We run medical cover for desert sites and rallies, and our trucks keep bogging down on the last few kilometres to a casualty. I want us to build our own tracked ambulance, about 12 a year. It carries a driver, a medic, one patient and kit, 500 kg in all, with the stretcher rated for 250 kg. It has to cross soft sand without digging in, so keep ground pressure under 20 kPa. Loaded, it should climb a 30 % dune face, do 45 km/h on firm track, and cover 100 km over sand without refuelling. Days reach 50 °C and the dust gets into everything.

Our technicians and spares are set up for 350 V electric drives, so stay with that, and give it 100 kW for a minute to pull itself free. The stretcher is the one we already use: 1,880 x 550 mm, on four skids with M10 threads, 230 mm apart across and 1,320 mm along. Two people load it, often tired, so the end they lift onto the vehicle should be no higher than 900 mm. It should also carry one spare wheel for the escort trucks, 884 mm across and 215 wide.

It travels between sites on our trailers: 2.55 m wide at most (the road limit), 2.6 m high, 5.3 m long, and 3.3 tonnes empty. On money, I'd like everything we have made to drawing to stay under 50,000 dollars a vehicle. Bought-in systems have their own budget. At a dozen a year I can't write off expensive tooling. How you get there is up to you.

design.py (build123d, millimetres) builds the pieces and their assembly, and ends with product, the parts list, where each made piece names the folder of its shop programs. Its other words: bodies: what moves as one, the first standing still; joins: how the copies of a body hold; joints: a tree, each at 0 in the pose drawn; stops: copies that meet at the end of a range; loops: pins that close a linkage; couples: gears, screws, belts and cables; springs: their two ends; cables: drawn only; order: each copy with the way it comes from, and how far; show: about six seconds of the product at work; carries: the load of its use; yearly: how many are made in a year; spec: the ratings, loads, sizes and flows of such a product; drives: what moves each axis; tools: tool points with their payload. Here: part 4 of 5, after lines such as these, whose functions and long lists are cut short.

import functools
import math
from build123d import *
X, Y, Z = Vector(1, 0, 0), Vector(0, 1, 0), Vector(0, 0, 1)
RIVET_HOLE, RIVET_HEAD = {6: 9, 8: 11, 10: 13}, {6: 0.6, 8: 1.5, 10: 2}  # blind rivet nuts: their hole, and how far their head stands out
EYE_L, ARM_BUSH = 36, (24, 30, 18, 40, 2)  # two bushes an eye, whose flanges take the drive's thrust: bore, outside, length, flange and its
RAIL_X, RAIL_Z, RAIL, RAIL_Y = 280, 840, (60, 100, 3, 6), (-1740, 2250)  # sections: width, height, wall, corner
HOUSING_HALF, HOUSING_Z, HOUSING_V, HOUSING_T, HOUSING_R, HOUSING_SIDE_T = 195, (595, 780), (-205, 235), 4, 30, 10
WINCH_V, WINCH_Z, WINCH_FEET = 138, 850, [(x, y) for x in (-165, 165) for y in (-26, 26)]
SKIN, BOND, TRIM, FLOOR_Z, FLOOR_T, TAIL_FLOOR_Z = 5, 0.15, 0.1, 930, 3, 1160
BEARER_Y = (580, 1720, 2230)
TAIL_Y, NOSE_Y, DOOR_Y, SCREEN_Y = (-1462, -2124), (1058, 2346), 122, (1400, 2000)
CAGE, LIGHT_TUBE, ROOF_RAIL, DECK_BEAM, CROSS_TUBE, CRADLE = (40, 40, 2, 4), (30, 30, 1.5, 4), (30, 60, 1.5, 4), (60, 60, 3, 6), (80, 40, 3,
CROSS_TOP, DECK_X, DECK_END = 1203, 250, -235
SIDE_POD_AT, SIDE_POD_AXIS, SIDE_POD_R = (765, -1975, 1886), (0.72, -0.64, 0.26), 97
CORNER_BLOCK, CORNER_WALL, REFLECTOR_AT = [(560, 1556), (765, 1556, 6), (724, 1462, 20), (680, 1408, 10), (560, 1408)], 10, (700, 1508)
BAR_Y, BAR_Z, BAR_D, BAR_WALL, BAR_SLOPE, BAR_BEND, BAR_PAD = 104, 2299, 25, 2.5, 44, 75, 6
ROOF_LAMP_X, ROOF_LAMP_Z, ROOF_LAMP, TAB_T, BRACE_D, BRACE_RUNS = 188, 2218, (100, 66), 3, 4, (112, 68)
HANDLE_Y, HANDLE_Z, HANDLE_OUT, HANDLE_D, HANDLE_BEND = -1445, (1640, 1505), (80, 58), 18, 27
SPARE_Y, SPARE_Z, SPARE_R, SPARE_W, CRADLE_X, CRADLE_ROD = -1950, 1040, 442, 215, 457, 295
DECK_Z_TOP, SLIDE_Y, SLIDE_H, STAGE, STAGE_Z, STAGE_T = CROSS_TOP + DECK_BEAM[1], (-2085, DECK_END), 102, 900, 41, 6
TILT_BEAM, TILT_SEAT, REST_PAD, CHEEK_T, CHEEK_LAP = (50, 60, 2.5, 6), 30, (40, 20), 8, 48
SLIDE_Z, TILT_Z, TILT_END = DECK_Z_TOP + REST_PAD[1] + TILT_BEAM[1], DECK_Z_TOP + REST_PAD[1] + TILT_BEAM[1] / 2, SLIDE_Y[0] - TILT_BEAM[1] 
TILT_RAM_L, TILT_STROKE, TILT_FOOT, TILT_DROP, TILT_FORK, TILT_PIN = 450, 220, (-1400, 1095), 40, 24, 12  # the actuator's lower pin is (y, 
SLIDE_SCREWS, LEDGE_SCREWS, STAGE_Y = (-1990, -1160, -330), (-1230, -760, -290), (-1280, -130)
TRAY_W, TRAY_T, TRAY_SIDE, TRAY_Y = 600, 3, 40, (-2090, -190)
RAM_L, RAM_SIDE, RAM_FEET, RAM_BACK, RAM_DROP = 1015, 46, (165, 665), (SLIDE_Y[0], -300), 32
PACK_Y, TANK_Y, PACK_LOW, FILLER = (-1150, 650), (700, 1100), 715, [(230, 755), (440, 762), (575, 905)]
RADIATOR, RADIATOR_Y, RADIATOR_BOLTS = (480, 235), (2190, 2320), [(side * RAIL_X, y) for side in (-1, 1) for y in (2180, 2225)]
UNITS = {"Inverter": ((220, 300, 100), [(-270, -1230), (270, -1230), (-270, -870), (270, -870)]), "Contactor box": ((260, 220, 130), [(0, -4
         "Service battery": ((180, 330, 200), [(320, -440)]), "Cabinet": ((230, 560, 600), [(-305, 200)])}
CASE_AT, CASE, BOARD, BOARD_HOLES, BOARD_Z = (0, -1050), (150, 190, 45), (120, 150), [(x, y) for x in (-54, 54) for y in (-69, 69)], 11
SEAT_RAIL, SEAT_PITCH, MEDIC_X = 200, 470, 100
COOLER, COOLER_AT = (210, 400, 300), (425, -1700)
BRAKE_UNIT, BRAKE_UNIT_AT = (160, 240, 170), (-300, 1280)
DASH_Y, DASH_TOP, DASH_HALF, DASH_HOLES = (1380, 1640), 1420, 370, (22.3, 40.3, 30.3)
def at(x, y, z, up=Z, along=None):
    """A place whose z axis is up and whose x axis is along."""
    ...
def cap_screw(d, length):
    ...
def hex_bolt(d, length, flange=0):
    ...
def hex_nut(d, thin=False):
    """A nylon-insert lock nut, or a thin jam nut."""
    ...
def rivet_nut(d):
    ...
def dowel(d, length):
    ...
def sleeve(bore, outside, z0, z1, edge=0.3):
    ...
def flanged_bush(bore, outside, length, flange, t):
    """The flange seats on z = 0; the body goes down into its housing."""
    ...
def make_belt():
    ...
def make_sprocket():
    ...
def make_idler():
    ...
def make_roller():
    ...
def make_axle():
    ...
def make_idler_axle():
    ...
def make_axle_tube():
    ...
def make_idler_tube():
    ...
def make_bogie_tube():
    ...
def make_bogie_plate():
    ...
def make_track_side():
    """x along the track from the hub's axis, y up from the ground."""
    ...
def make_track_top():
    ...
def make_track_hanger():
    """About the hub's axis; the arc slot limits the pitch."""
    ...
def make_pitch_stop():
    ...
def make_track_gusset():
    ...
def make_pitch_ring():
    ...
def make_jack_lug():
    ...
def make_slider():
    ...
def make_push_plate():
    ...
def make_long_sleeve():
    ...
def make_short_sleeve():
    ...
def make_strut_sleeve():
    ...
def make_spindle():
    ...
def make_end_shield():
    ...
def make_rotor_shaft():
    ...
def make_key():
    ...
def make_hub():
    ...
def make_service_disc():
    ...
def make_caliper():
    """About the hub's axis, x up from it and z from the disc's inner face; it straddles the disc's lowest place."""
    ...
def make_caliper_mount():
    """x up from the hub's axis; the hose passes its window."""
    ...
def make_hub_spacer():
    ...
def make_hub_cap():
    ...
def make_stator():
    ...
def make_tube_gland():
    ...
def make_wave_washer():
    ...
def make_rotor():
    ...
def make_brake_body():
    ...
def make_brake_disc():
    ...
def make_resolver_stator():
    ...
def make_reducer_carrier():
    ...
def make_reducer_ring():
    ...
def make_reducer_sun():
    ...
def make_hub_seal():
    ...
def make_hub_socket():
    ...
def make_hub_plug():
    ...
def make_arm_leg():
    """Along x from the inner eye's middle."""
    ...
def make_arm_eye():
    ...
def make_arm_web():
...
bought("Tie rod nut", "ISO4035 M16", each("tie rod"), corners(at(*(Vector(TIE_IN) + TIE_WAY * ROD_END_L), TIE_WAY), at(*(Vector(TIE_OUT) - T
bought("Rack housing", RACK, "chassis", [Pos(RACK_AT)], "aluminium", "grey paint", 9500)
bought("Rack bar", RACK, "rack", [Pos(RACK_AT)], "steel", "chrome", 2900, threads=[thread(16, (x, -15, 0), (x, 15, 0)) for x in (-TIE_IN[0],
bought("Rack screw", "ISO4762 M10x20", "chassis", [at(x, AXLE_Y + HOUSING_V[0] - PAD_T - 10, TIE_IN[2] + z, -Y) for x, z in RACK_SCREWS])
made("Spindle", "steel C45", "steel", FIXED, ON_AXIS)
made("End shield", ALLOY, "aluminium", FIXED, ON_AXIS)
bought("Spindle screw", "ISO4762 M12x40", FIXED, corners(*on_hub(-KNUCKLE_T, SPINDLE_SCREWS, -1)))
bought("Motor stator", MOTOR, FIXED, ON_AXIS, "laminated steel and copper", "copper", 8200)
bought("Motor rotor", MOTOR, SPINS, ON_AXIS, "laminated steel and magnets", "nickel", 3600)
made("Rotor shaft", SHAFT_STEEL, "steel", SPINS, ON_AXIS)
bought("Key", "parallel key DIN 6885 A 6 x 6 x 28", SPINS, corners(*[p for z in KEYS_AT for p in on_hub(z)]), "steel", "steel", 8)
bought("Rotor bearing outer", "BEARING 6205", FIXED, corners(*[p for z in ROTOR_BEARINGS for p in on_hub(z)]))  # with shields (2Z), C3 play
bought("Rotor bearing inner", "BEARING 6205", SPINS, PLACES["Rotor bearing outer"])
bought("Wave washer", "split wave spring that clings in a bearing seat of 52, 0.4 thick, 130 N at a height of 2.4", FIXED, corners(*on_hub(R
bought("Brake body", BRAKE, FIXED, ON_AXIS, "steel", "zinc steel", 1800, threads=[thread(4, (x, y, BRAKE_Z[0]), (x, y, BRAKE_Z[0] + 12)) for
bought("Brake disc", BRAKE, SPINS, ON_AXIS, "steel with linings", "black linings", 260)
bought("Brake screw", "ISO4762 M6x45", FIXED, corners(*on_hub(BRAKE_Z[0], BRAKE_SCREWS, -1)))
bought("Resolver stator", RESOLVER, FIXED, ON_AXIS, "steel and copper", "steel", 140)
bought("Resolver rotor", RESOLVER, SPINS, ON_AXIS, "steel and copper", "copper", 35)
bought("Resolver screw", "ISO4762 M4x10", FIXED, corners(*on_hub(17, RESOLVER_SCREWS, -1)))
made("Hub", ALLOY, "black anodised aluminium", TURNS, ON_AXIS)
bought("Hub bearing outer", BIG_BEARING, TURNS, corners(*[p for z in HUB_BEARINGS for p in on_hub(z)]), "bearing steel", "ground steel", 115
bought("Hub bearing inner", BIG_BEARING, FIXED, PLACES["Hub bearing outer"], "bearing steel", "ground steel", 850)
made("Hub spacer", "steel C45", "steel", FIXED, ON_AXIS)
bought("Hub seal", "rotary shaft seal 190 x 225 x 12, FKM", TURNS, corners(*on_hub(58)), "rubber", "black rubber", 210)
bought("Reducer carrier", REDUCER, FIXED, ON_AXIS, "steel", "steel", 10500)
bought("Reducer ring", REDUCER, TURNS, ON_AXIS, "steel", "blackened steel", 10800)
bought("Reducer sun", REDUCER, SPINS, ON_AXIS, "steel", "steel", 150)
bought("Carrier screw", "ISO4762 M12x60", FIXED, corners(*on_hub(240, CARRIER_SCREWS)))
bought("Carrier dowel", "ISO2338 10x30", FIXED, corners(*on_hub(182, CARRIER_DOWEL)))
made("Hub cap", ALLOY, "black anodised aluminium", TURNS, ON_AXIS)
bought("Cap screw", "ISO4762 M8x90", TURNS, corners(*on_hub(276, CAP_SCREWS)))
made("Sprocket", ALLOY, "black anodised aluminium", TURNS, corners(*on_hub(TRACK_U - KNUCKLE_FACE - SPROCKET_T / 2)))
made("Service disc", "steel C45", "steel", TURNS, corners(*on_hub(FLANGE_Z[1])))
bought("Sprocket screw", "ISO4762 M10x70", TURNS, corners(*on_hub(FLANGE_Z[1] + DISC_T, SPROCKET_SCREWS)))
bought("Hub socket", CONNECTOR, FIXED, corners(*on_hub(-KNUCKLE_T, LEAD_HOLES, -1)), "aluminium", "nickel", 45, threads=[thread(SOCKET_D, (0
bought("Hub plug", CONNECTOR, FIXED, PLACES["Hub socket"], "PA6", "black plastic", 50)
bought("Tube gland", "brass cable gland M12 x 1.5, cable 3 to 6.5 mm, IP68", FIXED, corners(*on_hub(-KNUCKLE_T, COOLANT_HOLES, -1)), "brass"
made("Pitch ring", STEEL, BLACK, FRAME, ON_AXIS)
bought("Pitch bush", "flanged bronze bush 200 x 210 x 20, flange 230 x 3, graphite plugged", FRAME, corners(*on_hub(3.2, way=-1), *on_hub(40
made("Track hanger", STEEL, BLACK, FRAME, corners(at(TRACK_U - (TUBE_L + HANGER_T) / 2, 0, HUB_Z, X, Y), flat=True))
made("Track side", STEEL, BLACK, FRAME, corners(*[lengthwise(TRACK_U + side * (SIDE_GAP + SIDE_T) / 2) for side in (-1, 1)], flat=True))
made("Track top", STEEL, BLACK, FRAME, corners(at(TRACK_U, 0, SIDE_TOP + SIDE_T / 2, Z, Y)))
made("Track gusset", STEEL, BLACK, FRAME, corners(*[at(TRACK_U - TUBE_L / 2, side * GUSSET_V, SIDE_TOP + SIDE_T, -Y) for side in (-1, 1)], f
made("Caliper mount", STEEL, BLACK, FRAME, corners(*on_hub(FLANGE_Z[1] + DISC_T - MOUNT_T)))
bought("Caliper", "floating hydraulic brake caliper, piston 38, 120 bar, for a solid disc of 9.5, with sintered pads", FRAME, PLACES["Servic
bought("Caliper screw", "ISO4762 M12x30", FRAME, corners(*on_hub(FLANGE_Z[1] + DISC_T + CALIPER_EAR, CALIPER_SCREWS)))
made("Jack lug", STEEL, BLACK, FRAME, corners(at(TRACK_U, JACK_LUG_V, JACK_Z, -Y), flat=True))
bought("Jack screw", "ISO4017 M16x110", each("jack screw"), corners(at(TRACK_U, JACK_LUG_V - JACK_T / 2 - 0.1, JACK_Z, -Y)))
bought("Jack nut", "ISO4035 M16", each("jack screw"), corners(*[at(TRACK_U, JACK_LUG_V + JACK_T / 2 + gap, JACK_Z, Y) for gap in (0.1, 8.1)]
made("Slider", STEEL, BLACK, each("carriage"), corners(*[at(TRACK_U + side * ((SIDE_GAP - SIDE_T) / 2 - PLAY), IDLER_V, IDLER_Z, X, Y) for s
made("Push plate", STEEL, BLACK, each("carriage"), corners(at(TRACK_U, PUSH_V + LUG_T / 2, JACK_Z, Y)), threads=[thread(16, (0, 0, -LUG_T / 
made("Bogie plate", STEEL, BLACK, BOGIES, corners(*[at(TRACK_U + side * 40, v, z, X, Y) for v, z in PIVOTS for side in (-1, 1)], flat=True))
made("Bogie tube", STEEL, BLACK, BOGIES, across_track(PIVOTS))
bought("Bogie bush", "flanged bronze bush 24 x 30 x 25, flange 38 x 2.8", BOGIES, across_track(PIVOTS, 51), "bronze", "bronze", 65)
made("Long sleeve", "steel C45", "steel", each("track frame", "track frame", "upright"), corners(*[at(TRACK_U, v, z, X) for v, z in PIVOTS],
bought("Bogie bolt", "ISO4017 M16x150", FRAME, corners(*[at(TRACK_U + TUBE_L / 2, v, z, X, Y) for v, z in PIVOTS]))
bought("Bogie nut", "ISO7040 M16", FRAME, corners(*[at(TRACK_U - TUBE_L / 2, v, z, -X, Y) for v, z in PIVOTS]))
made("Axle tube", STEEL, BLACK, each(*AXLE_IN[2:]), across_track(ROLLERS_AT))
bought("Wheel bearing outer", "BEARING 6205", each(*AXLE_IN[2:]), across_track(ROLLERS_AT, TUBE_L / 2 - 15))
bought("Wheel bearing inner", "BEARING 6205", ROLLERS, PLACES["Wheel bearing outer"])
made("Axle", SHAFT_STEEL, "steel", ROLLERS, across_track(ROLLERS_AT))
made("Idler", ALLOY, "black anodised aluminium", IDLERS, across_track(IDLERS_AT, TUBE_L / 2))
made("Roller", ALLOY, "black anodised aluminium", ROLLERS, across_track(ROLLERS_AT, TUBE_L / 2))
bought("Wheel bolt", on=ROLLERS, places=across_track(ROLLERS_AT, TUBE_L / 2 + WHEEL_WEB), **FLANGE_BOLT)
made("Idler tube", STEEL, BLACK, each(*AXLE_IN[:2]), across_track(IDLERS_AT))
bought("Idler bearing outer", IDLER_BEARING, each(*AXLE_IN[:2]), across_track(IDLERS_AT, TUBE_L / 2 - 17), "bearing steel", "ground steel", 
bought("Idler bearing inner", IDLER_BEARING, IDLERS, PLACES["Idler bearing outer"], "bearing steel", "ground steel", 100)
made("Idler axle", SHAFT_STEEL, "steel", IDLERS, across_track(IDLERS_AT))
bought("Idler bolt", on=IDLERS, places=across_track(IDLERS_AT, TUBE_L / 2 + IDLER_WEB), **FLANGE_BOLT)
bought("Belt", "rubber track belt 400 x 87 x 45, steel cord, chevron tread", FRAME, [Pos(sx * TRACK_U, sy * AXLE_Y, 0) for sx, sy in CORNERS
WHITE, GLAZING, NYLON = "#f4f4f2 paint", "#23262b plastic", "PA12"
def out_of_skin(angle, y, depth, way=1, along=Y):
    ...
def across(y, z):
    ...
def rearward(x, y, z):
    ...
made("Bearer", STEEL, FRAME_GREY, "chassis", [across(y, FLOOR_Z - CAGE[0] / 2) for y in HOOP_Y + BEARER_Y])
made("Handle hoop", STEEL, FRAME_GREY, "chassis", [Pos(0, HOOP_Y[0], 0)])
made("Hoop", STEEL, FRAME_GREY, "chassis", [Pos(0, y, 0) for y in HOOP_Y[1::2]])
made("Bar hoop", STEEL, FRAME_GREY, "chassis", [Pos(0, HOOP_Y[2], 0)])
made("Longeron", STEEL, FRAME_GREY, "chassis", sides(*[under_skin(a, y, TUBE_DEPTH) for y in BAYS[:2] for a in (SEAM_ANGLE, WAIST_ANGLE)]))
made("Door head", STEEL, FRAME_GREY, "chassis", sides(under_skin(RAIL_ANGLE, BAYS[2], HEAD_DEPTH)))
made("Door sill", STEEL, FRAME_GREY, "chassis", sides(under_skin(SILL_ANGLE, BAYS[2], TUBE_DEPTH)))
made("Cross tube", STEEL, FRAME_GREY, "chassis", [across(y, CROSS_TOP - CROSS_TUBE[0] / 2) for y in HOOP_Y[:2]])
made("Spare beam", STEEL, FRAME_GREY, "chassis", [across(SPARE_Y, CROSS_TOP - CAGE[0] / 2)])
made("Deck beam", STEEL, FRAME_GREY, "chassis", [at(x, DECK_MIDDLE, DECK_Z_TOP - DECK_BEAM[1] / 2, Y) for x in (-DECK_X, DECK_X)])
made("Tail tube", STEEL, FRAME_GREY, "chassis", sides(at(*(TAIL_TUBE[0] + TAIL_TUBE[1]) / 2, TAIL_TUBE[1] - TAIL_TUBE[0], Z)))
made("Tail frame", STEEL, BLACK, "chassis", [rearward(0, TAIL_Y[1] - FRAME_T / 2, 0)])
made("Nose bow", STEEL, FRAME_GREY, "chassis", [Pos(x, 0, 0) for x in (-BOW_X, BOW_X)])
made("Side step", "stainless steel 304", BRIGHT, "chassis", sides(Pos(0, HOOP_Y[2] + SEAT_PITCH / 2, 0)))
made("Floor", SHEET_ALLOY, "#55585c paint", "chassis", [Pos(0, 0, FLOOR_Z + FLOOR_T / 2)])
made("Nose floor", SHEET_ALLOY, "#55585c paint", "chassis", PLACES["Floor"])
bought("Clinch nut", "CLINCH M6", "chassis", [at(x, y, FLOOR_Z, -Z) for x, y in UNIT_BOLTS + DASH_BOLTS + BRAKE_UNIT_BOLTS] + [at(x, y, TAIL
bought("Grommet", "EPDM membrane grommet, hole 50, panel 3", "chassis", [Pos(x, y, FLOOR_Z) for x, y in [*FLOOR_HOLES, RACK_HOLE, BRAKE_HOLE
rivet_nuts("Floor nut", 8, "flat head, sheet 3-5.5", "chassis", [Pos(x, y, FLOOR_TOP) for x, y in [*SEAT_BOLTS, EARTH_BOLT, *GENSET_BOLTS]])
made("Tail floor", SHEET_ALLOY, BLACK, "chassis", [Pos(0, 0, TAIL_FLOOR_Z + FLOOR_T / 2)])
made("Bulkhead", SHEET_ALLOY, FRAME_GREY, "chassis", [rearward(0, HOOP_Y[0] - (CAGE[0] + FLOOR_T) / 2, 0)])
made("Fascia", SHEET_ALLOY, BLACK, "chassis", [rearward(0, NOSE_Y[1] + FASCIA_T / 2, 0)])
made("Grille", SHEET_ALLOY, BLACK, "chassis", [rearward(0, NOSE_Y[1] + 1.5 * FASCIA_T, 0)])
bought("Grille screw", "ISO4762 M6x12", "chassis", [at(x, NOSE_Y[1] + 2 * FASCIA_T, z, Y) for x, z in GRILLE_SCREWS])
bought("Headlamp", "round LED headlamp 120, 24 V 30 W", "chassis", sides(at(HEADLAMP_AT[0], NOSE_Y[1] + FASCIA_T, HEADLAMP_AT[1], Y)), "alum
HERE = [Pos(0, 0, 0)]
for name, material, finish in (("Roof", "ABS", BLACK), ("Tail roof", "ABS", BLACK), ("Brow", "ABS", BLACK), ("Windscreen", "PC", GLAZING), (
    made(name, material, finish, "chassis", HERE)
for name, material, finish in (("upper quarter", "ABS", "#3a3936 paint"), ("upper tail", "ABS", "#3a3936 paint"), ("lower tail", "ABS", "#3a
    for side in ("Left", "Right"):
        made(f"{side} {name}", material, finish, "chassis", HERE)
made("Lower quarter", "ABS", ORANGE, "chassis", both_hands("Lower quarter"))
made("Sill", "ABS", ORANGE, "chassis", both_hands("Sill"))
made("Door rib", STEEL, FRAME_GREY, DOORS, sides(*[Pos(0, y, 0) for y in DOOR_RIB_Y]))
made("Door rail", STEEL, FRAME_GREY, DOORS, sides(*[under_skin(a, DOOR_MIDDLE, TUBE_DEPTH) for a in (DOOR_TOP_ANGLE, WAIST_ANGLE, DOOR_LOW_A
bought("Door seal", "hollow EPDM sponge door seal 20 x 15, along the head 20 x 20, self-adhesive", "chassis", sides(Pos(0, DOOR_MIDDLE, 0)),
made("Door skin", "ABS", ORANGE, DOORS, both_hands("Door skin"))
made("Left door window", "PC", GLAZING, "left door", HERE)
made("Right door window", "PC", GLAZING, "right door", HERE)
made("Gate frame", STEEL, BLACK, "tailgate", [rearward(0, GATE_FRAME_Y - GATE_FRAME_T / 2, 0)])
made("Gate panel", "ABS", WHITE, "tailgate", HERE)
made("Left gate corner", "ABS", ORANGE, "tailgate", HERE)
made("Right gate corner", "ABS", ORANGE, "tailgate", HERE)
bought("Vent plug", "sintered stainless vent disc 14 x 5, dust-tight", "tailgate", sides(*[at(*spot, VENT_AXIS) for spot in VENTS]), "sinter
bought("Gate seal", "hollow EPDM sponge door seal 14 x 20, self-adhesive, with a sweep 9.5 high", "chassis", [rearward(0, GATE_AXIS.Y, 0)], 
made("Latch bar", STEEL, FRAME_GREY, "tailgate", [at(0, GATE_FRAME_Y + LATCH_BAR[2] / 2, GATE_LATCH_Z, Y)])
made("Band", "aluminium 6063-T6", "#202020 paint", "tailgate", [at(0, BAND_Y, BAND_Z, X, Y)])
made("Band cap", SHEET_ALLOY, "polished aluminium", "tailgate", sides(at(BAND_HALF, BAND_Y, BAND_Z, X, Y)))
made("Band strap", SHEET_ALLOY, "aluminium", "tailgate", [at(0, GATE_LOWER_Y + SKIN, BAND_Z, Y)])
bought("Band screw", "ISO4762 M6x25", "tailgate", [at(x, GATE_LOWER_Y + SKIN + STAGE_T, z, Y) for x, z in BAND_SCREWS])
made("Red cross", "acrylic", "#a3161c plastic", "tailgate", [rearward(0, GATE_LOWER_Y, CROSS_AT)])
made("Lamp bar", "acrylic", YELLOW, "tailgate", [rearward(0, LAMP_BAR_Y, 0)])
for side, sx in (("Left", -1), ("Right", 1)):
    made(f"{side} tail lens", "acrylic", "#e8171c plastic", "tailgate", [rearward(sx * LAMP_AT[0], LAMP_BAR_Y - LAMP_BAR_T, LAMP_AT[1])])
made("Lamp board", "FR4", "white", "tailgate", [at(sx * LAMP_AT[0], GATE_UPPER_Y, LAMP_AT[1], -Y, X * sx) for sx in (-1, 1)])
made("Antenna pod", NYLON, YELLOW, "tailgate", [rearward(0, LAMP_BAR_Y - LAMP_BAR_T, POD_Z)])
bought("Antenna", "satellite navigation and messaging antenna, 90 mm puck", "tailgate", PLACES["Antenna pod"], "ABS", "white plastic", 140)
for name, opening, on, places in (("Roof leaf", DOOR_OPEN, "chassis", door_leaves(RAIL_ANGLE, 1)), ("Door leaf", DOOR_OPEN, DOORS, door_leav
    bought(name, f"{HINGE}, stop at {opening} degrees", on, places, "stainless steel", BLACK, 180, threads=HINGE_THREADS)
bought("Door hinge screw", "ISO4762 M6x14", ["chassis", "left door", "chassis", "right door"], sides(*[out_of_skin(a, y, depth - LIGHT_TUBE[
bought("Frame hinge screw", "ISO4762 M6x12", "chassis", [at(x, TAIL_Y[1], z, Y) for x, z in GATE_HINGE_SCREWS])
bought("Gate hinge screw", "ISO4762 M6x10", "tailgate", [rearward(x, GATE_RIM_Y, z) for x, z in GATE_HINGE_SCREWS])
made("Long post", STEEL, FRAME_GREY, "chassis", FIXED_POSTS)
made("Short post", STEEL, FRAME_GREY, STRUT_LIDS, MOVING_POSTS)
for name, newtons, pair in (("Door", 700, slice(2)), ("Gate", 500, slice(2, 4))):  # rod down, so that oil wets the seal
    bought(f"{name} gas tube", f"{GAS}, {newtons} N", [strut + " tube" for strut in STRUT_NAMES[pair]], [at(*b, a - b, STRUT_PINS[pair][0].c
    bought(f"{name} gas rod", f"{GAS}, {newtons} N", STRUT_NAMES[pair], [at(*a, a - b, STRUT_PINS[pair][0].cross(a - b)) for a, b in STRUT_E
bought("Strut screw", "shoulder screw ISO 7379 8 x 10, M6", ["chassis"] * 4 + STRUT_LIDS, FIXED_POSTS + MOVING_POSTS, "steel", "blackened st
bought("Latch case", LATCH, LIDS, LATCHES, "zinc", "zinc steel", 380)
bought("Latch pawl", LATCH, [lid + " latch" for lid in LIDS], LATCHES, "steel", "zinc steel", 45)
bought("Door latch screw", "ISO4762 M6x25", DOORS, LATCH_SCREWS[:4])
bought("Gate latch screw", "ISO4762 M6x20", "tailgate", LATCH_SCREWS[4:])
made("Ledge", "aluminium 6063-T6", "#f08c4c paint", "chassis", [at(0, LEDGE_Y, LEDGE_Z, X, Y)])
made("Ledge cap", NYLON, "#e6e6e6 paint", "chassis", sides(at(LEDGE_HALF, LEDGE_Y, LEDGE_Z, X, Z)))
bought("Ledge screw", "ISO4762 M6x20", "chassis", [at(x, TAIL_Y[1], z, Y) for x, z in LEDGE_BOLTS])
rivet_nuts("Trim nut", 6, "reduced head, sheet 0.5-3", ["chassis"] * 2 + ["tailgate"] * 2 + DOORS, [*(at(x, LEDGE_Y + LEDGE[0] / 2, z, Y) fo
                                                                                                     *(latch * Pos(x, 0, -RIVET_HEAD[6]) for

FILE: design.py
for side, place in zip(("Left", "Right"), (at(*flipped(Vector(SIDE_POD_AT)), flipped(POD_AXIS), Z) * Rot(0, 0, 180), SIDE_POD_PLACE)):
    made(f"{side} side pod", NYLON, YELLOW, "chassis", [place])
    made(f"{side} corner block", NYLON, "#c8c8c8 paint", "chassis", HERE)
bought("Side lamp", "round LED marker lamp 52, 24 V 3 W", "chassis", sides(SIDE_POD_PLACE), "polycarbonate", "white plastic", 55)
bought("Reflector", "clear reflector 70 x 38, self-adhesive", "chassis", [rearward(sx * REFLECTOR_AT[0], TAIL_Y[1] + 1, REFLECTOR_AT[1]) for sx in (-1, 1)], "acrylic", "chrome", 25)
made("Side handle", "stainless steel 304", "chrome", "chassis", sides(Pos(0, HANDLE_Y, 0)))
bought("Handle screw", "ISO4762 M8x20", "chassis", sides(*[out_of_skin(a, HANDLE_Y, UNDER + CAGE[2] + 0.03, -1) for a in HANDLE_ANGLES]))
TAB_X = [ROOF_LAMP_X + side * (ROOF_LAMP[0] + 8 + TAB_T / 2) for side in (-1, 1)]
made("Light bar", STEEL, YELLOW, "chassis", [Pos(0, BAR_Y, 0)])
bought("Bar plug", "tube end plug for 25 x 1-2.5, pierced for a lead", "chassis", sides(at(*(BAR_HALF[0] + Y * BAR_Y), -BAR_WAY, Y)), "LDPE", YELLOW, 3)
bought("Lead grommet", "EPDM push-in sealing bush, hole 8, cable 4", "chassis", sides(out_of_skin(LEAD_ANGLE, LEAD_Y, SKIN)), "rubber", "black rubber", 1)
made("Bar saddle", NYLON, YELLOW, "chassis", sides(out_of_skin(BAR_ANGLE, BAR_Y, 0, along=BAR_WAY)))
bought("Bar bolt", "ISO4762 M8x50", "chassis", sides(out_of_skin(BAR_ANGLE, BAR_Y, -BAR_PAD - BAR_D)))
bought("Bar nut", "ISO7040 M8", "chassis", sides(out_of_skin(BAR_ANGLE, BAR_Y, UNDER + CAGE[2] + 0.1, -1)))
made("Lamp tab", STEEL, YELLOW, "chassis", sides(*[at(x, BAR_Y, BAR_Z, X, Y) for x in TAB_X], flat=True))
for name, x, way, run in zip(("Inner brace", "Outer brace"), TAB_X, (-1, 1), BRACE_RUNS):
    made(name, STEEL, YELLOW, "chassis", [at(sx * (x + way * (TAB_T + run) / 2), BAR_Y + 2.1 * sx * (way < 0), BRACE_Z + BRACE_RISE / 2, (sx * way * run, 0, BRACE_RISE), Z) for sx in (-1, 1)])
ROOF_LAMPS = [at(sx * ROOF_LAMP_X, BAR_Y + LAMP_PIVOT, ROOF_LAMP_Z, Y) for sx in (-1, 1)]
made("Roof lamp shell", NYLON, "#f7a828 paint", "chassis", ROOF_LAMPS)
bought("Roof lamp", "oval LED driving lamp insert 195 x 127, 24 V 40 W", "chassis", ROOF_LAMPS, "aluminium and polycarbonate", "white plastic", 700)
bought("Lamp insert", "INSERT M6x10", "chassis", [lamp * at(side * (ROOF_LAMP[0] + 8), 0, 0, X * side) for lamp in ROOF_LAMPS for side in (-1, 1)])
bought("Lamp screw", "ISO4762 M6x12", "chassis", [place * Pos(0, 0, TAB_T) for place in PLACES["Lamp insert"]])

# ---- Spare wheel and winch
SPARE, WINCH = "spare wheel 884 x 215 on an 18 inch rim, 6 x 139.7", "electric winch 24 V 1.2 kW, 9 kN, with planetary gear motor, brake and CAN contactor"
bought("Spare tyre", SPARE, "chassis", [Pos(0, SPARE_Y, SPARE_Z)], "rubber", "#262626 rubber", 24000)
bought("Spare rim", SPARE, "chassis", PLACES["Spare tyre"], "aluminium", "grey paint", 13000)
made("Wheel clamp", STEEL, "zinc steel", "chassis", [Pos(0, SPARE_Y, SPARE_Z - 52)])
bought("Wheel clamp bolt", "ISO4017 M12x100", "chassis", [at(0, SPARE_Y, CRADLE_TOP - CRADLE[0], -Z)])
made("Cradle bar", STEEL, FRAME_GREY, "chassis", [across(SPARE_Y, CRADLE_TOP - CRADLE[0] / 2)])
made("Cradle post", STEEL, "zinc steel", "chassis", sides(Pos(CRADLE_X, SPARE_Y, (CRADLE_TOP + TAIL_FLOOR_Z) / 2)))
bought("Cradle rod", f"ROD M10x{CRADLE_ROD}", "chassis", sides(Pos(CRADLE_X, SPARE_Y, CROSS_TOP - 17)))
bought("Cradle nut", "ISO7040 M10", "chassis", sides(Pos(CRADLE_X, SPARE_Y, CROSS_TOP - CAGE[0] + CAGE[2]), at(CRADLE_X, SPARE_Y, CRADLE_TOP - CRADLE[0], -Z)))
bought("Winch frame", WINCH, "chassis", [across(WINCH_Y, WINCH_Z)], "aluminium and steel", FRAME_GREY, 11000)
bought("Winch drum", WINCH, "winch", PLACES["Winch frame"], "steel", BLACK, 3500)
bought("Winch rope", "HMPE winch rope 6 mm x 15 m, 35 kN, with a spliced eye", "winch", PLACES["Winch frame"], "rope", "dark grey rope", 400)
bought("Winch screw", "ISO4762 M10x25", "chassis", [Pos(x, WINCH_Y + y, HOUSING_Z[1] + 8) for x, y in WINCH_FEET])

# ---- Stretcher gear
SLIDE, RAM = "three-member telescopic slide 1850, over-extension 1800, 3.5 kN a pair", "electric linear actuator 24 V 12 A, 2000 N, 50 mm/s, stroke 900, self-locking to 5 kN, with CAN driver and end switches"
TILT_RAM = f"electric linear actuator 24 V 9 A, 10 kN, 9 mm/s, stroke {TILT_STROKE}, {TILT_RAM_L} between its pins, with holding brake, CAN driver and end switches"
SLIDES, TRAY_Z = [Pos(x, sum(SLIDE_Y) / 2, SLIDE_Z) for x in (-DECK_X, DECK_X)], SLIDE_Z + SLIDE_H
STAGE_TOP = SLIDE_Z + STAGE_Z + STAGE_T
RAM_Z = (TIE_TOP + RAM_SIDE / 2, STAGE_TOP + RAM_SIDE / 2)
TILT_WAY, FORK_X = (Vector(0, *TILT_HEAD) - Vector(0, *TILT_FOOT)).normalized(), [side * (TILT_FORK + CHEEK_T) / 2 for side in (-1, 1)]


def slide_threads(d, xs, ys, z0, z1):
    return [thread(d, (x, y - sum(SLIDE_Y) / 2, z0), (x, y - sum(SLIDE_Y) / 2, z1)) for x in xs for y in ys]


def on_pivot(*offsets):
    """On the tilt frame's axis, so far outward from each deck beam's middle, facing away from it."""
    return sides(*[at(DECK_X + x, SLIDE_Y[0], TILT_Z, X * math.copysign(1, x), Y) for x in offsets])


made("Tilt cheek", STEEL, FRAME_GREY, "chassis", [at(x + side * (DECK_BEAM[0] + CHEEK_T) / 2, SLIDE_Y[0], TILT_Z, X, Y) for x in (-DECK_X, DECK_X) for side in (-1, 1)])
made("Foot lug", STEEL, FRAME_GREY, "chassis", [at(x, *TILT_FOOT, X, Y) for x in FORK_X])
made("Tilt beam", STEEL, FRAME_GREY, "tilt frame", [at(x, TILT_MIDDLE, TILT_Z, Y) for x in (-DECK_X, DECK_X)])

made("Tilt tie", STEEL, FRAME_GREY, "tilt frame", [at(0, y, TIE_TOP - CROSS_TUBE[1] / 2, X, -Y) for y in (*(RAM_BACK[0] + y for y in RAM_FEET), TILT_HEAD[0])])
made("Head lug", STEEL, FRAME_GREY, "tilt frame", [at(x, *TILT_HEAD, X, Y) for x in FORK_X])
bought("Tilt bush", "flanged bronze bush 24 x 30 x 25, flange 38 x 4.5, graphite plugged", "tilt frame", on_pivot(-TILT_BEAM[0] / 2, TILT_BEAM[0] / 2), "bronze", "bronze", 75)
made("Tilt sleeve", "steel C45", "steel", "chassis", on_pivot(0))
bought("Tilt bolt", "ISO4017 M16x100", "chassis", on_pivot(DECK_BEAM[0] / 2 + CHEEK_T))
bought("Tilt nut", "ISO7040 M16", "chassis", on_pivot(-DECK_BEAM[0] / 2 - CHEEK_T))
bought("Rest pad", "polyurethane buffer 40 x 20, 90 Shore A, tapped M8", "chassis", sides(*[Pos(DECK_X, y, DECK_Z_TOP) for y in SLIDE_SCREWS[1:]]), "polyurethane rubber", "black rubber", 45, threads=[thread(8, (0, 0, 0), (0, 0, 11))])
bought("Pad bolt", "ISO4762 M8x12", "chassis", sides(*[at(DECK_X, y, DECK_Z_TOP - DECK_BEAM[2], -Z) for y in SLIDE_SCREWS[1:]]))
bought("Tilt ram body", TILT_RAM, "tilt ram", [at(0, *TILT_FOOT, TILT_WAY)], "aluminium", "aluminium", 5200)
bought("Tilt ram rod", TILT_RAM, "stretcher tilt", PLACES["Tilt ram body"], "stainless steel", "chrome", 1400)
bought("Tilt pin", "shoulder screw 12 x 40, M10, ISO 7379, 12.9", ["chassis", "tilt frame"], [at(-TILT_FORK / 2 - CHEEK_T, *spot, X) for spot in (TILT_FOOT, TILT_HEAD)], "alloy steel 12.9", "blackened steel", 57.9, threads=[thread(10, (0, 0, 0), (0, 0, -16), True)])
bought("Tilt pin nut", "ISO7040 M10", ["chassis", "tilt frame"], [place * Rot(180, 0, 0) for place in PLACES["Tilt pin"]])
bought("Outer slide", SLIDE, "tilt frame", SLIDES, "steel", "zinc steel", 10500, threads=slide_threads(8, [0], SLIDE_SCREWS, 0, 10))
bought("Middle slide", SLIDE, "stretcher stage", SLIDES, "steel", "zinc steel", 19000, threads=slide_threads(6, [-40, 40], LEDGE_SCREWS, STAGE_Z, 33))
bought("Inner slide", SLIDE, "stretcher tray", SLIDES, "steel", "zinc steel", 12500, threads=slide_threads(8, [0], SLIDE_SCREWS, SLIDE_H, 87))
bought("Slide bolt", "ISO4762 M8x12", "tilt frame", sides(*[at(DECK_X, y, SLIDE_Z - TILT_BEAM[2], -Z) for y in SLIDE_SCREWS]))
made("Stage plate", SHEET_ALLOY, "aluminium", "stretcher stage", [Pos(0, 0, STAGE_TOP - STAGE_T)])
bought("Stage screw", "ISO4762 M6x14", "stretcher stage", [Pos(x, y, STAGE_TOP) for x, y in STAGE_BOLTS])
bought("Ram body", RAM, ["tilt frame", "stretcher stage"], [at(0, y, z, Y * way, Z) for y, z, way in zip(RAM_BACK, RAM_Z, (1, -1))], "aluminium", "aluminium", 5200, threads=[thread(8, (-RAM_SIDE / 2, 0, z), (11 - RAM_SIDE / 2, 0, z)) for z in RAM_FEET])
bought("Ram rod", RAM, ["stretcher stage", "stretcher tray"], [at(0, y, z, Y * way, Z) for y, z, way in zip(RAM_END, RAM_Z, (1, -1))], "stainless steel", "chrome", 1400, threads=[thread(12, (0, 0, 0), (0, 0, -26))])
bought("Ram bolt", "ISO4762 M8x12", "tilt frame", [at(0, RAM_BACK[0] + y, TIE_TOP - CROSS_TUBE[2], -Z) for y in RAM_FEET])
bought("Ram screw", "ISO7380 M8x16", "stretcher stage", [at(0, RAM_BACK[1] - y, STAGE_TOP - STAGE_T, -Z) for y in RAM_FEET])
made("Ram bracket", STEEL, "zinc steel", ["stretcher stage", "stretcher tray"], [Pos(0, y, z) * Rot(0, 0, 180) for y, z in zip(BRACKET_Y, (STAGE_TOP - STAGE_T, TRAY_Z))])
bought("Rod bolt", "ISO4017 M12x25", ["stretcher stage", "stretcher tray"], [place * Pos(0, 0, BRACKET_T) for place in PLACES["Ram rod"]])
bought("Stage bracket screw", "ISO4762 M6x12", "stretcher stage", [Pos(x, y, STAGE_TOP) for x, y in BRACKET_BOLTS[0]])
bought("Tray bracket screw", "ISO4762 M6x10", "stretcher tray", [Pos(x, y, TRAY_Z + TRAY_T) for x, y in BRACKET_BOLTS[1]])
made("Tray", SHEET_ALLOY, "aluminium", "stretcher tray", [at(0, sum(TRAY_Y) / 2, TRAY_Z, Z, Y)])
bought("Tray screw", "ISO4762 M8x16", "stretcher tray", sides(*[Pos(DECK_X, y, TRAY_Z + TRAY_T) for y in SLIDE_SCREWS]))
made("Tray stop", ALLOY, "aluminium", "stretcher tray", [Pos(0, STOP_SCREWS[0][1], TRAY_Z + TRAY_T + TRAY_STOP[1] / 2)])
bought("Stop screw", "ISO4762 M8x20", "stretcher tray", [at(x, y, TRAY_Z, -Z) for x, y in STOP_SCREWS])
bought("Stretcher", "ambulance stretcher 1880 x 550, 250 kg, with mattress and polyethylene skids", "stretcher tray", [PLACES["Tray"][0] * Pos(0, 0, TRAY_T)], "aluminium and vinyl", "#2f5fa8 plastic", 32000, threads=[thread(10, (y - sum(TRAY_Y) / 2, x, 0), (y - sum(TRAY_Y) / 2, x, 25)) for x, y in STRETCHER_BOLTS])
bought("Star knob", "star knob 50, M10x20 stud, DIN 6336", "stretcher tray", [at(x, y, TRAY_Z, -Z) for x, y in STRETCHER_BOLTS], "PA6-GF30", "black plastic", 58, threads=[thread(10, (0, 0, 0), (0, 0, -20), True)])  # reached when the tray is out

# ---- Power, control and seats
bought("Traction battery", "lithium traction battery 350 V 45 kWh, with management, fuse and thermistors", "chassis", HERE, "aluminium case", FRAME_GREY, 310000)
bought("Fuel tank", "diesel tank 32 l with filler neck, vented cap, pump and level sender, filled", "chassis", HERE, "HDPE", "black plastic", 34000)
bought("Motor cooler", "water cooler 4 kW at 25 K, with two fans, pump of 6 l/min, header tank, stone guard and four pairs of hose tails, 24 V 10 A, CAN, filled", "chassis", HERE, "aluminium", "black paint", 13000)
rivet_nuts("Rail nut", 10, "flat head, sheet 1-3.5", "chassis", [at(x, y, RAIL_Z - RAIL[1] / 2, -Z) for x, y in pack_bolts(PACK_Y) + pack_bolts(TANK_Y) + RADIATOR_BOLTS])
bought("Pack bolt", "ISO4762 M10x45", "chassis", [place * Pos(0, 0, RIVET_HEAD[10] + 20) for place in PLACES["Rail nut"]])
bought("Generator", "diesel generator 40 kW, 350 V DC, in a sealed canopy, with radiator cowl, cyclone filter, silencer and floor gasket", "chassis", [Pos(0, 0, ON_NUTS)], "steel", "#6b7075 paint", 300000)
bought("Generator bolt", "ISO4762 M8x30", "chassis", [Pos(x, y, ON_NUTS + 10) for x, y in GENSET_BOLTS])
bought("Air conditioner", "air conditioner 350 V 1.5 kW, 3.5 kW of cooling, with CAN, fresh-air filter, and condenser ports in its base", "chassis", [Pos(*COOLER_AT, TAIL_FLOOR_Z + FLOOR_T)], "aluminium", "grey paint", 22000)
bought("Cooler screw", "ISO4762 M6x14", "chassis", [Pos(x, y, TAIL_FLOOR_Z + FLOOR_T + 5) for x, y in feet(COOLER, *COOLER_AT)])
bought("Brake unit", "electro-hydraulic brake unit 24 V 15 A, two circuits of 120 bar, each with its accumulator, with reservoir and CAN", "chassis", [Pos(*BRAKE_UNIT_AT, FLOOR_TOP)], "aluminium", "grey paint", 7500)
bought("Brake unit screw", "ISO4762 M6x14", "chassis", [Pos(x, y, FLOOR_TOP + 5) for x, y in BRAKE_UNIT_BOLTS])
bought("Earth terminal", "tinned tubular cable lug 25 mm2 for M8", "chassis", [Pos(*EARTH_BOLT, ON_NUTS)], "copper", "tinned copper", 8)
bought("Earth screw", "ISO4762 M8x25", "chassis", [Pos(*EARTH_BOLT, ON_NUTS + 2)])
for name, what, finish, grams in (("Inverter", "traction inverter 350 V, 180 A peak, CAN, with resolver input and fan", "aluminium", 7200), ("Contactor box", "contactor box 350 V 500 A, 24 V coils, with fuses, precharge and insulation monitor", "#e06a1c plastic", 6500),
                                  ("Converter", "DC-DC converter 350 V to 24 V, 3 kW", "aluminium", 4200), ("Service battery", "lithium battery 24 V 100 Ah with protection, thermistor and fuse block", "black plastic", 19000),
                                  ("Cabinet", "medical cabinet with drawers, oxygen cylinder and suction unit", "white plastic", 42000)):
    bought(name, what, "chassis", [Pos(x, y, FLOOR_TOP) for x, y in UNITS[name][1]], "aluminium", finish, grams)
bought("Unit screw", "ISO4762 M6x14", "chassis", [Pos(x, y, FLOOR_TOP + 5) for x, y in UNIT_BOLTS])
bought("Seat", "bucket seat with rails and four-point harness", "chassis", [Pos(0, BEARER_Y[0], ON_NUTS), Pos(MEDIC_X, BEARER_Y[0], ON_NUTS) * Rot(0, 0, 180)], "steel and foam", "#33363b plastic", 19000)
bought("Seat screw", "ISO4762 M8x30", "chassis", [Pos(x, y, ON_NUTS + 8) for x, y in SEAT_BOLTS])
made("Dash", SHEET_ALLOY, BLACK, "chassis", HERE)
bought("Dash screw", "ISO4762 M6x12", "chassis", [Pos(x, y, FLOOR_TOP + FLOOR_T) for x, y in DASH_BOLTS])
for name, what, finish, grams, d, spot in (("Stop button", "emergency stop button 22 mm, 40 mm head, twist release, 2 NC, 24 V 10 A", "red plastic", 60, 22, "stop"), ("Joystick", "two-axis Hall joystick with CAN, 24 V, panel thread M40", "black plastic", 420, 40, "stick"),
                                           ("Display", "12 inch vehicle display with CAN and radio receiver, 24 V 15 W, stem M30", "black plastic", 1600, 30, "screen")):
    bought(name, what, "chassis", [Pos(*DASH_CONTROLS[spot], DASH_TOP)], "PA6", finish, grams, threads=[thread(d, (0, 0, 0), (0, 0, -14), True)])
    bought(f"{name} nut", f"panel nut M{d} x 1.5", "chassis", [Pos(*DASH_CONTROLS[spot], DASH_TOP - FLOOR_T - 6)], "brass", "nickel", d, threads=[thread(d, (0, 0, 0), (0, 0, 6))])
CASE_PLACE = Pos(*CASE_AT, FLOOR_TOP)
made("Controller case", NYLON, "grey plastic", "chassis", [CASE_PLACE])
made("Controller board", "FR4", "green", "chassis", [CASE_PLACE * Pos(0, 0, BOARD_Z)])
made("Controller lid", SHEET_ALLOY, "aluminium", "chassis", [CASE_PLACE * Pos(0, 0, CASE[2])])
bought("Tapping screw", "TAPPING 2.9x9.5", "chassis", [CASE_PLACE * Pos(x, y, z) for spots, z in ((BOARD_HOLES, BOARD_Z + 1.6), (LID_SCREWS, CASE[2] + FLOOR_T)) for x, y in spots])


def copies(name, piece):
    return [place * piece for place in PLACES[name]]


if __name__ == "__main__":
    assembly = Compound(children=[
        *copies("Rail", make_rail()),  # Rail
        *copies("Outrigger", make_outrigger()),  # Outrigger
        *copies("Housing half", make_housing_half()),  # Housing half
        *copies("Housing side", make_housing_side()),  # Housing side
        *copies("Pivot ear", make_pivot_ear()),  # Pivot ear
        *copies("Rack pad", make_rack_pad()),  # Rack pad
        *copies("Winch pad", make_winch_pad()),  # Winch pad
        *copies("Toe bar", make_toe_bar()),  # Toe bar
        *copies("Arm leg", make_arm_leg()),  # Arm leg
        *copies("Arm eye", make_arm_eye()),  # Arm eye
        *copies("Arm web", make_arm_web()),  # Arm web
        *copies("Arm bush", flanged_bush(*ARM_BUSH)),  # Arm bush
        *copies("Short sleeve", make_short_sleeve()),  # Short sleeve
        *copies("Strut sleeve", make_strut_sleeve()),  # Strut sleeve
        *copies("Pivot bolt", hex_bolt(16, 90)),  # Pivot bolt
        *copies("Pivot nut", hex_nut(16)),  # Pivot nut
        *copies("Inner cheek", make_inner_cheek()),  # Inner cheek
        *copies("Outer cheek", make_outer_cheek()),  # Outer cheek
        *copies("Upright deck", make_upright_deck()),  # Upright deck
        *copies("Kingpin boss", make_kingpin_boss()),  # Kingpin boss
        *copies("Kingpin bush", flanged_bush(30, 38, 30, 46, 4)),  # Kingpin bush
        *copies("Lower through bolt", cap_screw(16, 260)),  # Lower through bolt
        *copies("Lower through nut", hex_nut(16)),  # Lower through nut
        *copies("Upper bolt", hex_bolt(16, 65)),  # Upper bolt
        *copies("Damper body", make_damper_body()),  # Damper body
        *copies("Damper rod", make_damper_rod()),  # Damper rod
        *copies("Bump stop", make_bump_stop()),  # Bump stop
        *copies("Spring retainer", make_spring_retainer()),  # Spring retainer
        *copies("Coil spring", make_coil_spring()),  # Coil spring
        *copies("Strut bolt", hex_bolt(16, 80)),  # Strut bolt
        *copies("Strut nut", hex_nut(16)),  # Strut nut
        *copies("Knuckle plate", make_knuckle_plate()),  # Knuckle plate
        *copies("Knuckle lug", make_knuckle_lug()),  # Knuckle lug
        *copies("Steering arm", make_steering_arm()),  # Steering arm
        *copies("Kingpin", make_kingpin()),  # Kingpin
        *copies("Kingpin bolt", hex_bolt(16, 25, 34.5)),  # Kingpin bolt
        *copies("Pitch stop", make_pitch_stop()),  # Pitch stop
        *copies("Rod end", make_rod_end()),  # Rod end
        *copies("Rod end ball", make_rod_end_ball()),  # Rod end ball
        *copies("Ball bolt", hex_bolt(16, 50)),  # Ball bolt
        *copies("Tie rod", make_tie_rod()),  # Tie rod
        *copies("Tie rod nut", hex_nut(16, thin=True)),  # Tie rod nut
        *copies("Rack housing", make_rack_housing()),  # Rack housing
        *copies("Rack bar", make_rack_bar()),  # Rack bar
        *copies("Rack screw", cap_screw(10, 20)),  # Rack screw
        *copies("Spindle", make_spindle()),  # Spindle
        *copies("End shield", make_end_shield()),  # End shield
        *copies("Spindle screw", cap_screw(12, 40)),  # Spindle screw
        *copies("Motor stator", make_stator()),  # Motor stator
        *copies("Motor rotor", make_rotor()),  # Motor rotor
        *copies("Rotor shaft", make_rotor_shaft()),  # Rotor shaft
        *copies("Key", make_key()),  # Key
        *copies("Rotor bearing outer", sleeve(34.2, 52, 0, 15)),  # Rotor bearing outer
        *copies("Rotor bearing inner", sleeve(25, 33.6, 0, 15)),  # Rotor bearing inner
        *copies("Wave washer", make_wave_washer()),  # Wave washer
        *copies("Brake body", make_brake_body()),  # Brake body
        *copies("Brake disc", make_brake_disc()),  # Brake disc
        *copies("Brake screw", cap_screw(6, 45)),  # Brake screw
        *copies("Resolver stator", make_resolver_stator()),  # Resolver stator
        *copies("Resolver rotor", sleeve(12, 26, 9, 19)),  # Resolver rotor
        *copies("Resolver screw", cap_screw(4, 10)),  # Resolver screw
        *copies("Hub", make_hub()),  # Hub
        *copies("Hub bearing outer", sleeve(200.2, 225, 0, 22, 1)),  # Hub bearing outer
        *copies("Hub bearing inner", sleeve(180, 200, 0, 22, 1)),  # Hub bearing inner
        *copies("Hub spacer", make_hub_spacer()),  # Hub spacer
        *copies("Hub seal", make_hub_seal()),  # Hub seal
        *copies("Reducer carrier", make_reducer_carrier()),  # Reducer carrier
        *copies("Reducer ring", make_reducer_ring()),  # Reducer ring
        *copies("Reducer sun", make_reducer_sun()),  # Reducer sun
        *copies("Carrier screw", cap_screw(12, 60)),  # Carrier screw
        *copies("Carrier dowel", dowel(10, 30)),  # Carrier dowel
        *copies("Hub cap", make_hub_cap()),  # Hub cap
        *copies("Cap screw", cap_screw(8, 90)),  # Cap screw
        *copies("Sprocket", make_sprocket()),  # Sprocket
        *copies("Service disc", make_service_disc()),  # Service disc
        *copies("Sprocket screw", cap_screw(10, 70)),  # Sprocket screw
        *copies("Hub socket", make_hub_socket()),  # Hub socket
        *copies("Hub plug", make_hub_plug()),  # Hub plug
        *copies("Tube gland", make_tube_gland()),  # Tube gland
        *copies("Pitch ring", make_pitch_ring()),  # Pitch ring
        *copies("Pitch bush", flanged_bush(200, 210, 20, 230, 3)),  # Pitch bush
        *copies("Track hanger", make_track_hanger()),  # Track hanger
        *copies("Track side", make_track_side()),  # Track side
        *copies("Track top", make_track_top()),  # Track top
        *copies("Track gusset", make_track_gusset()),  # Track gusset
        *copies("Caliper mount", make_caliper_mount()),  # Caliper mount
        *copies("Caliper", make_caliper()),  # Caliper
        *copies("Caliper screw", cap_screw(12, 30)),  # Caliper screw
        *copies("Jack lug", make_jack_lug()),  # Jack lug
        *copies("Jack screw", hex_bolt(16, 110)),  # Jack screw
        *copies("Jack nut", hex_nut(16, thin=True)),  # Jack nut
        *copies("Slider", make_slider()),  # Slider
        *copies("Push plate", make_push_plate()),  # Push plate
        *copies("Bogie plate", make_bogie_plate()),  # Bogie plate
        *copies("Bogie tube", make_bogie_tube()),  # Bogie tube
        *copies("Bogie bush", flanged_bush(24, 30, 25, 38, 2.8)),  # Bogie bush
        *copies("Long sleeve", make_long_sleeve()),  # Long sleeve
        *copies("Bogie bolt", hex_bolt(16, 150)),  # Bogie bolt
        *copies("Bogie nut", hex_nut(16)),  # Bogie nut
        *copies("Axle tube", make_axle_tube()),  # Axle tube
        *copies("Wheel bearing outer", sleeve(34.2, 52, 0, 15)),  # Wheel bearing outer
        *copies("Wheel bearing inner", sleeve(25, 33.6, 0, 15)),  # Wheel bearing inner
        *copies("Axle", make_axle()),  # Axle
        *copies("Idler", make_idler()),  # Idler
        *copies("Roller", make_roller()),  # Roller
        *copies("Wheel bolt", hex_bolt(16, 25, 34.5)),  # Wheel bolt
        *copies("Idler tube", make_idler_tube()),  # Idler tube
        *copies("Idler bearing outer", sleeve(47.5, 72, 0, 17, 1)),  # Idler bearing outer
        *copies("Idler bearing inner", sleeve(35, 46.9, 0, 17)),  # Idler bearing inner
        *copies("Idler axle", make_idler_axle()),  # Idler axle
        *copies("Idler bolt", hex_bolt(16, 25, 34.5)),  # Idler bolt
        *copies("Belt", make_belt()),  # Belt
        *copies("Bearer", make_bearer()),  # Bearer
        *copies("Handle hoop", make_handle_hoop()),  # Handle hoop
        *copies("Hoop", make_hoop()),  # Hoop
        *copies("Bar hoop", make_bar_hoop()),  # Bar hoop
        *copies("Longeron", make_longeron()),  # Longeron
        *copies("Door head", make_door_head()),  # Door head
        *copies("Door sill", make_door_sill()),  # Door sill
        *copies("Cross tube", make_cross_tube()),  # Cross tube
        *copies("Spare beam", make_spare_beam()),  # Spare beam
        *copies("Deck beam", make_deck_beam()),  # Deck beam
        *copies("Tail tube", make_tail_tube()),  # Tail tube
        *copies("Tail frame", make_tail_frame()),  # Tail frame
        *copies("Nose bow", make_nose_bow()),  # Nose bow
        *copies("Side step", make_side_step()),  # Side step
        *copies("Floor", make_floor()),  # Floor
        *copies("Nose floor", make_nose_floor()),  # Nose floor
        *copies("Clinch nut", make_clinch_nut()),  # Clinch nut
        *copies("Grommet", grommet(GROMMET_D, GROMMET_D - 6, FLOOR_T)),  # Grommet
        *copies("Floor nut", rivet_nut(8)),  # Floor nut
        *copies("Tail floor", make_tail_floor()),  # Tail floor
        *copies("Bulkhead", make_bulkhead()),  # Bulkhead
        *copies("Fascia", make_fascia()),  # Fascia
        *copies("Grille", make_grille()),  # Grille
        *copies("Grille screw", cap_screw(6, 12)),  # Grille screw
        *copies("Headlamp", make_headlamp()),  # Headlamp
        *copies("Roof", make_roof()),  # Roof
        *copies("Tail roof", make_tail_roof()),  # Tail roof
        *copies("Brow", make_brow()),  # Brow
        *copies("Windscreen", make_windscreen()),  # Windscreen
        *copies("Bonnet", make_bonnet()),  # Bonnet
        *copies("Left upper quarter", make_left_upper_quarter()),  # Left upper quarter
        *copies("Right upper quarter", make_right_upper_quarter()),  # Right upper quarter
        *copies("Left upper tail", make_left_upper_tail()),  # Left upper tail
        *copies("Right upper tail", make_right_upper_tail()),  # Right upper tail
        *copies("Left lower tail", make_left_lower_tail()),  # Left lower tail
        *copies("Right lower tail", make_right_lower_tail()),  # Right lower tail
        *copies("Left skirt", make_left_skirt()),  # Left skirt
        *copies("Right skirt", make_right_skirt()),  # Right skirt
        *copies("Left side glass", make_left_side_glass()),  # Left side glass
        *copies("Right side glass", make_right_side_glass()),  # Right side glass
        *copies("Left nose side", make_left_nose_side()),  # Left nose side
        *copies("Right nose side", make_right_nose_side()),  # Right nose side
        *copies("Lower quarter", make_lower_quarter()),  # Lower quarter
        *copies("Sill", make_sill()),  # Sill
        *copies("Door rib", make_door_rib()),  # Door rib
        *copies("Door rail", make_door_rail()),  # Door rail
        *copies("Door seal", make_door_seal()),  # Door seal
        *copies("Door skin", make_door_skin()),  # Door skin
        *copies("Left door window", make_left_door_window()),  # Left door window
        *copies("Right door window", make_right_door_window()),  # Right door window
        *copies("Gate frame", make_gate_frame()),  # Gate frame
        *copies("Gate panel", make_gate_panel()),  # Gate panel
        *copies("Left gate corner", make_left_gate_corner()),  # Left gate corner
        *copies("Right gate corner", make_right_gate_corner()),  # Right gate corner
        *copies("Vent plug", make_vent_plug()),  # Vent plug
        *copies("Gate seal", make_gate_seal()),  # Gate seal
        *copies("Latch bar", make_latch_bar()),  # Latch bar
        *copies("Band", make_band()),  # Band
        *copies("Band cap", make_band_cap()),  # Band cap
        *copies("Band strap", make_band_strap()),  # Band strap
        *copies("Band screw", cap_screw(6, 25)),  # Band screw
        *copies("Red cross", make_red_cross()),  # Red cross
        *copies("Lamp bar", make_lamp_bar()),  # Lamp bar
        *copies("Left tail lens", make_left_tail_lens()),  # Left tail lens
        *copies("Right tail lens", make_right_tail_lens()),  # Right tail lens
        *copies("Lamp board", make_lamp_board()),  # Lamp board
        *copies("Antenna pod", make_antenna_pod()),  # Antenna pod
        *copies("Antenna", make_antenna()),  # Antenna
        *copies("Roof leaf", make_roof_leaf()),  # Roof leaf
        *copies("Door leaf", make_door_leaf()),  # Door leaf
        *copies("Frame leaf", make_frame_leaf()),  # Frame leaf
        *copies("Gate leaf", make_gate_leaf()),  # Gate leaf
        *copies("Door hinge screw", cap_screw(6, 14)),  # Door hinge screw
        *copies("Frame hinge screw", cap_screw(6, 12)),  # Frame hinge screw
        *copies("Gate hinge screw", cap_screw(6, 10)),  # Gate hinge screw
        *copies("Long post", make_long_post()),  # Long post
        *copies("Short post", make_short_post()),  # Short post
        *copies("Door gas tube", gas_tube()),  # Door gas tube
        *copies("Door gas rod", gas_rod()),  # Door gas rod
        *copies("Gate gas tube", gas_tube()),  # Gate gas tube
        *copies("Gate gas rod", gas_rod()),  # Gate gas rod
        *copies("Strut screw", make_strut_screw()),  # Strut screw
        *copies("Latch case", make_latch_case()),  # Latch case
        *copies("Latch pawl", make_latch_pawl()),  # Latch pawl
        *copies("Door latch screw", cap_screw(6, 25)),  # Door latch screw
        *copies("Gate latch screw", cap_screw(6, 20)),  # Gate latch screw
        *copies("Ledge", make_ledge()),  # Ledge
        *copies("Ledge cap", make_ledge_cap()),  # Ledge cap
        *copies("Ledge screw", cap_screw(6, 20)),  # Ledge screw
        *copies("Trim nut", rivet_nut(6)),  # Trim nut
        *copies("Left side pod", make_left_side_pod()),  # Left side pod
        *copies("Left corner block", make_left_corner_block()),  # Left corner block
        *copies("Right side pod", make_right_side_pod()),  # Right side pod
        *copies("Right corner block", make_right_corner_block()),  # Right corner block
        *copies("Side lamp", make_side_lamp()),  # Side lamp
        *copies("Reflector", make_reflector()),  # Reflector
        *copies("Side handle", make_side_handle()),  # Side handle
        *copies("Handle screw", cap_screw(8, 20)),  # Handle screw
        *copies("Light bar", make_light_bar()),  # Light bar
        *copies("Bar plug", make_bar_plug()),  # Bar plug
        *copies("Lead grommet", make_lead_grommet()),  # Lead grommet
        *copies("Bar saddle", make_bar_saddle()),  # Bar saddle
        *copies("Bar bolt", cap_screw(8, 50)),  # Bar bolt
        *copies("Bar nut", hex_nut(8)),  # Bar nut
        *copies("Lamp tab", make_lamp_tab()),  # Lamp tab
        *copies("Inner brace", make_inner_brace()),  # Inner brace
        *copies("Outer brace", make_outer_brace()),  # Outer brace
        *copies("Roof lamp shell", make_roof_lamp_shell()),  # Roof lamp shell
        *copies("Roof lamp", make_roof_lamp()),  # Roof lamp
        *copies("Lamp insert", sleeve(6, 7, -10, 0)),  # Lamp insert
        *copies("Lamp screw", cap_screw(6, 12)),  # Lamp screw
        *copies("Spare tyre", make_spare_tyre()),  # Spare tyre
        *copies("Spare rim", make_spare_rim()),  # Spare rim
        *copies("Wheel clamp", make_wheel_clamp()),  # Wheel clamp
        *copies("Wheel clamp bolt", hex_bolt(12, 100)),  # Wheel clamp bolt
        *copies("Cradle bar", make_cradle_bar()),  # Cradle bar
        *copies("Cradle post", make_cradle_post()),  # Cradle post
        *copies("Cradle rod", make_cradle_rod()),  # Cradle rod
        *copies("Cradle nut", hex_nut(10)),  # Cradle nut
        *copies("Winch frame", make_winch_frame()),  # Winch frame
        *copies("Winch drum", make_winch_drum()),  # Winch drum
        *copies("Winch rope", make_winch_rope()),  # Winch rope
        *copies("Winch screw", cap_screw(10, 25)),  # Winch screw
        *copies("Tilt cheek", make_tilt_cheek()),  # Tilt cheek
        *copies("Foot lug", make_foot_lug()),  # Foot lug
        *copies("Tilt beam", make_tilt_beam()),  # Tilt beam
        *copies("Tilt tie", make_tilt_tie()),  # Tilt tie
        *copies("Head lug", make_head_lug()),  # Head lug
        *copies("Tilt bush", flanged_bush(24, TILT_SEAT + 0.04, 25, 38, 4.5)),  # Tilt bush
        *copies("Tilt sleeve", make_tilt_sleeve()),  # Tilt sleeve
        *copies("Tilt bolt", hex_bolt(16, 100)),  # Tilt bolt
        *copies("Tilt nut", hex_nut(16)),  # Tilt nut
        *copies("Rest pad", make_rest_pad()),  # Rest pad
        *copies("Pad bolt", cap_screw(8, 12)),  # Pad bolt
        *copies("Tilt ram body", make_tilt_ram_body()),  # Tilt ram body

        *copies("Tilt ram rod", make_tilt_ram_rod()),  # Tilt ram rod
        *copies("Tilt pin", make_tilt_pin()),  # Tilt pin
        *copies("Tilt pin nut", hex_nut(10)),  # Tilt pin nut
        *copies("Outer slide", make_outer_slide()),  # Outer slide
        *copies("Middle slide", make_middle_slide()),  # Middle slide
        *copies("Inner slide", make_inner_slide()),  # Inner slide
        *copies("Slide bolt", cap_screw(8, 12)),  # Slide bolt
        *copies("Stage plate", make_stage_plate()),  # Stage plate
        *copies("Stage screw", cap_screw(6, 14)),  # Stage screw
        *copies("Ram body", make_ram_body()),  # Ram body
        *copies("Ram rod", make_ram_rod()),  # Ram rod
        *copies("Ram bolt", cap_screw(8, 12)),  # Ram bolt
        *copies("Ram screw", button_screw(8, 16)),  # Ram screw
        *copies("Ram bracket", make_ram_bracket()),  # Ram bracket
        *copies("Rod bolt", hex_bolt(12, 25)),  # Rod bolt
        *copies("Stage bracket screw", cap_screw(6, 12)),  # Stage bracket screw
        *copies("Tray bracket screw", cap_screw(6, 10)),  # Tray bracket screw
        *copies("Tray", make_tray()),  # Tray
        *copies("Tray screw", cap_screw(8, 16)),  # Tray screw
        *copies("Tray stop", make_tray_stop()),  # Tray stop
        *copies("Stop screw", cap_screw(8, 20)),  # Stop screw
        *copies("Stretcher", make_stretcher()),  # Stretcher
        *copies("Star knob", make_star_knob()),  # Star knob
        *copies("Traction battery", make_traction_battery()),  # Traction battery
        *copies("Fuel tank", make_fuel_tank()),  # Fuel tank
        *copies("Motor cooler", make_motor_cooler()),  # Motor cooler
        *copies("Rail nut", rivet_nut(10)),  # Rail nut
        *copies("Pack bolt", cap_screw(10, 45)),  # Pack bolt
        *copies("Generator", make_generator()),  # Generator
        *copies("Generator bolt", cap_screw(8, 30)),  # Generator bolt
        *copies("Air conditioner", make_air_conditioner()),  # Air conditioner
        *copies("Cooler screw", cap_screw(6, 14)),  # Cooler screw
        *copies("Brake unit", make_brake_unit()),  # Brake unit
        *copies("Brake unit screw", cap_screw(6, 14)),  # Brake unit screw
        *copies("Earth terminal", make_earth_terminal()),  # Earth terminal
        *copies("Earth screw", cap_screw(8, 25)),  # Earth screw
        *copies("Inverter", make_inverter()),  # Inverter
        *copies("Contactor box", make_contactor_box()),  # Contactor box
        *copies("Converter", make_converter()),  # Converter
        *copies("Service battery", make_service_battery()),  # Service battery
        *copies("Cabinet", make_cabinet()),  # Cabinet
        *copies("Unit screw", cap_screw(6, 14)),  # Unit screw
        *copies("Seat", make_seat()),  # Seat
        *copies("Seat screw", cap_screw(8, 30)),  # Seat screw
        *copies("Dash", make_dash()),  # Dash
        *copies("Dash screw", cap_screw(6, 12)),  # Dash screw
        *copies("Stop button", make_stop_button()),  # Stop button
        *copies("Stop button nut", panel_nut(22)),  # Stop button nut
        *copies("Joystick", make_joystick()),  # Joystick
        *copies("Joystick nut", panel_nut(40)),  # Joystick nut
        *copies("Display", make_display()),  # Display
        *copies("Display nut", panel_nut(30)),  # Display nut
        *copies("Controller case", make_controller_case()),  # Controller case
        *copies("Controller board", make_controller_board()),  # Controller board
        *copies("Controller lid", make_controller_lid()),  # Controller lid
        *copies("Tapping screw", make_tapping_screw()),  # Tapping screw
    ])

JOINS, JOINTS, STOPS, LOOPS, COUPLES, SPRINGS, DRIVES, ORDER, CABLES = ([] for _ in range(9))


def join(how, first, second):
    """Joins copies in turn; where one list is longer, each copy of the other takes its share."""
    first, second = named(first), named(second)
    count = max(len(first), len(second))
    JOINS.extend([first[k * len(first) // count], second[k * len(second) // count], how] for k in range(count))


def joint(name, kind, on, point, axis, **more):
    JOINTS.append({"name": name, "type": kind, "on": on, "moves": name, "at": list(point), "axis": list(axis), **more})

def named(copies):
    """A piece's name stands for all its copies."""
    return (every(copies) if copies in PLACES else [copies]) if isinstance(copies, str) else copies


def put(copies, way=None, travel=0, **more):
    return {"put": named(copies), **({"from": list(way), "travel": travel} if way else {}), **more}


def bring(copies, *moves):
    return put(copies, path=[list(move) for move in moves if move.length > 0.1])


def group(name, *steps):
    return {"group": name, "steps": list(steps)}
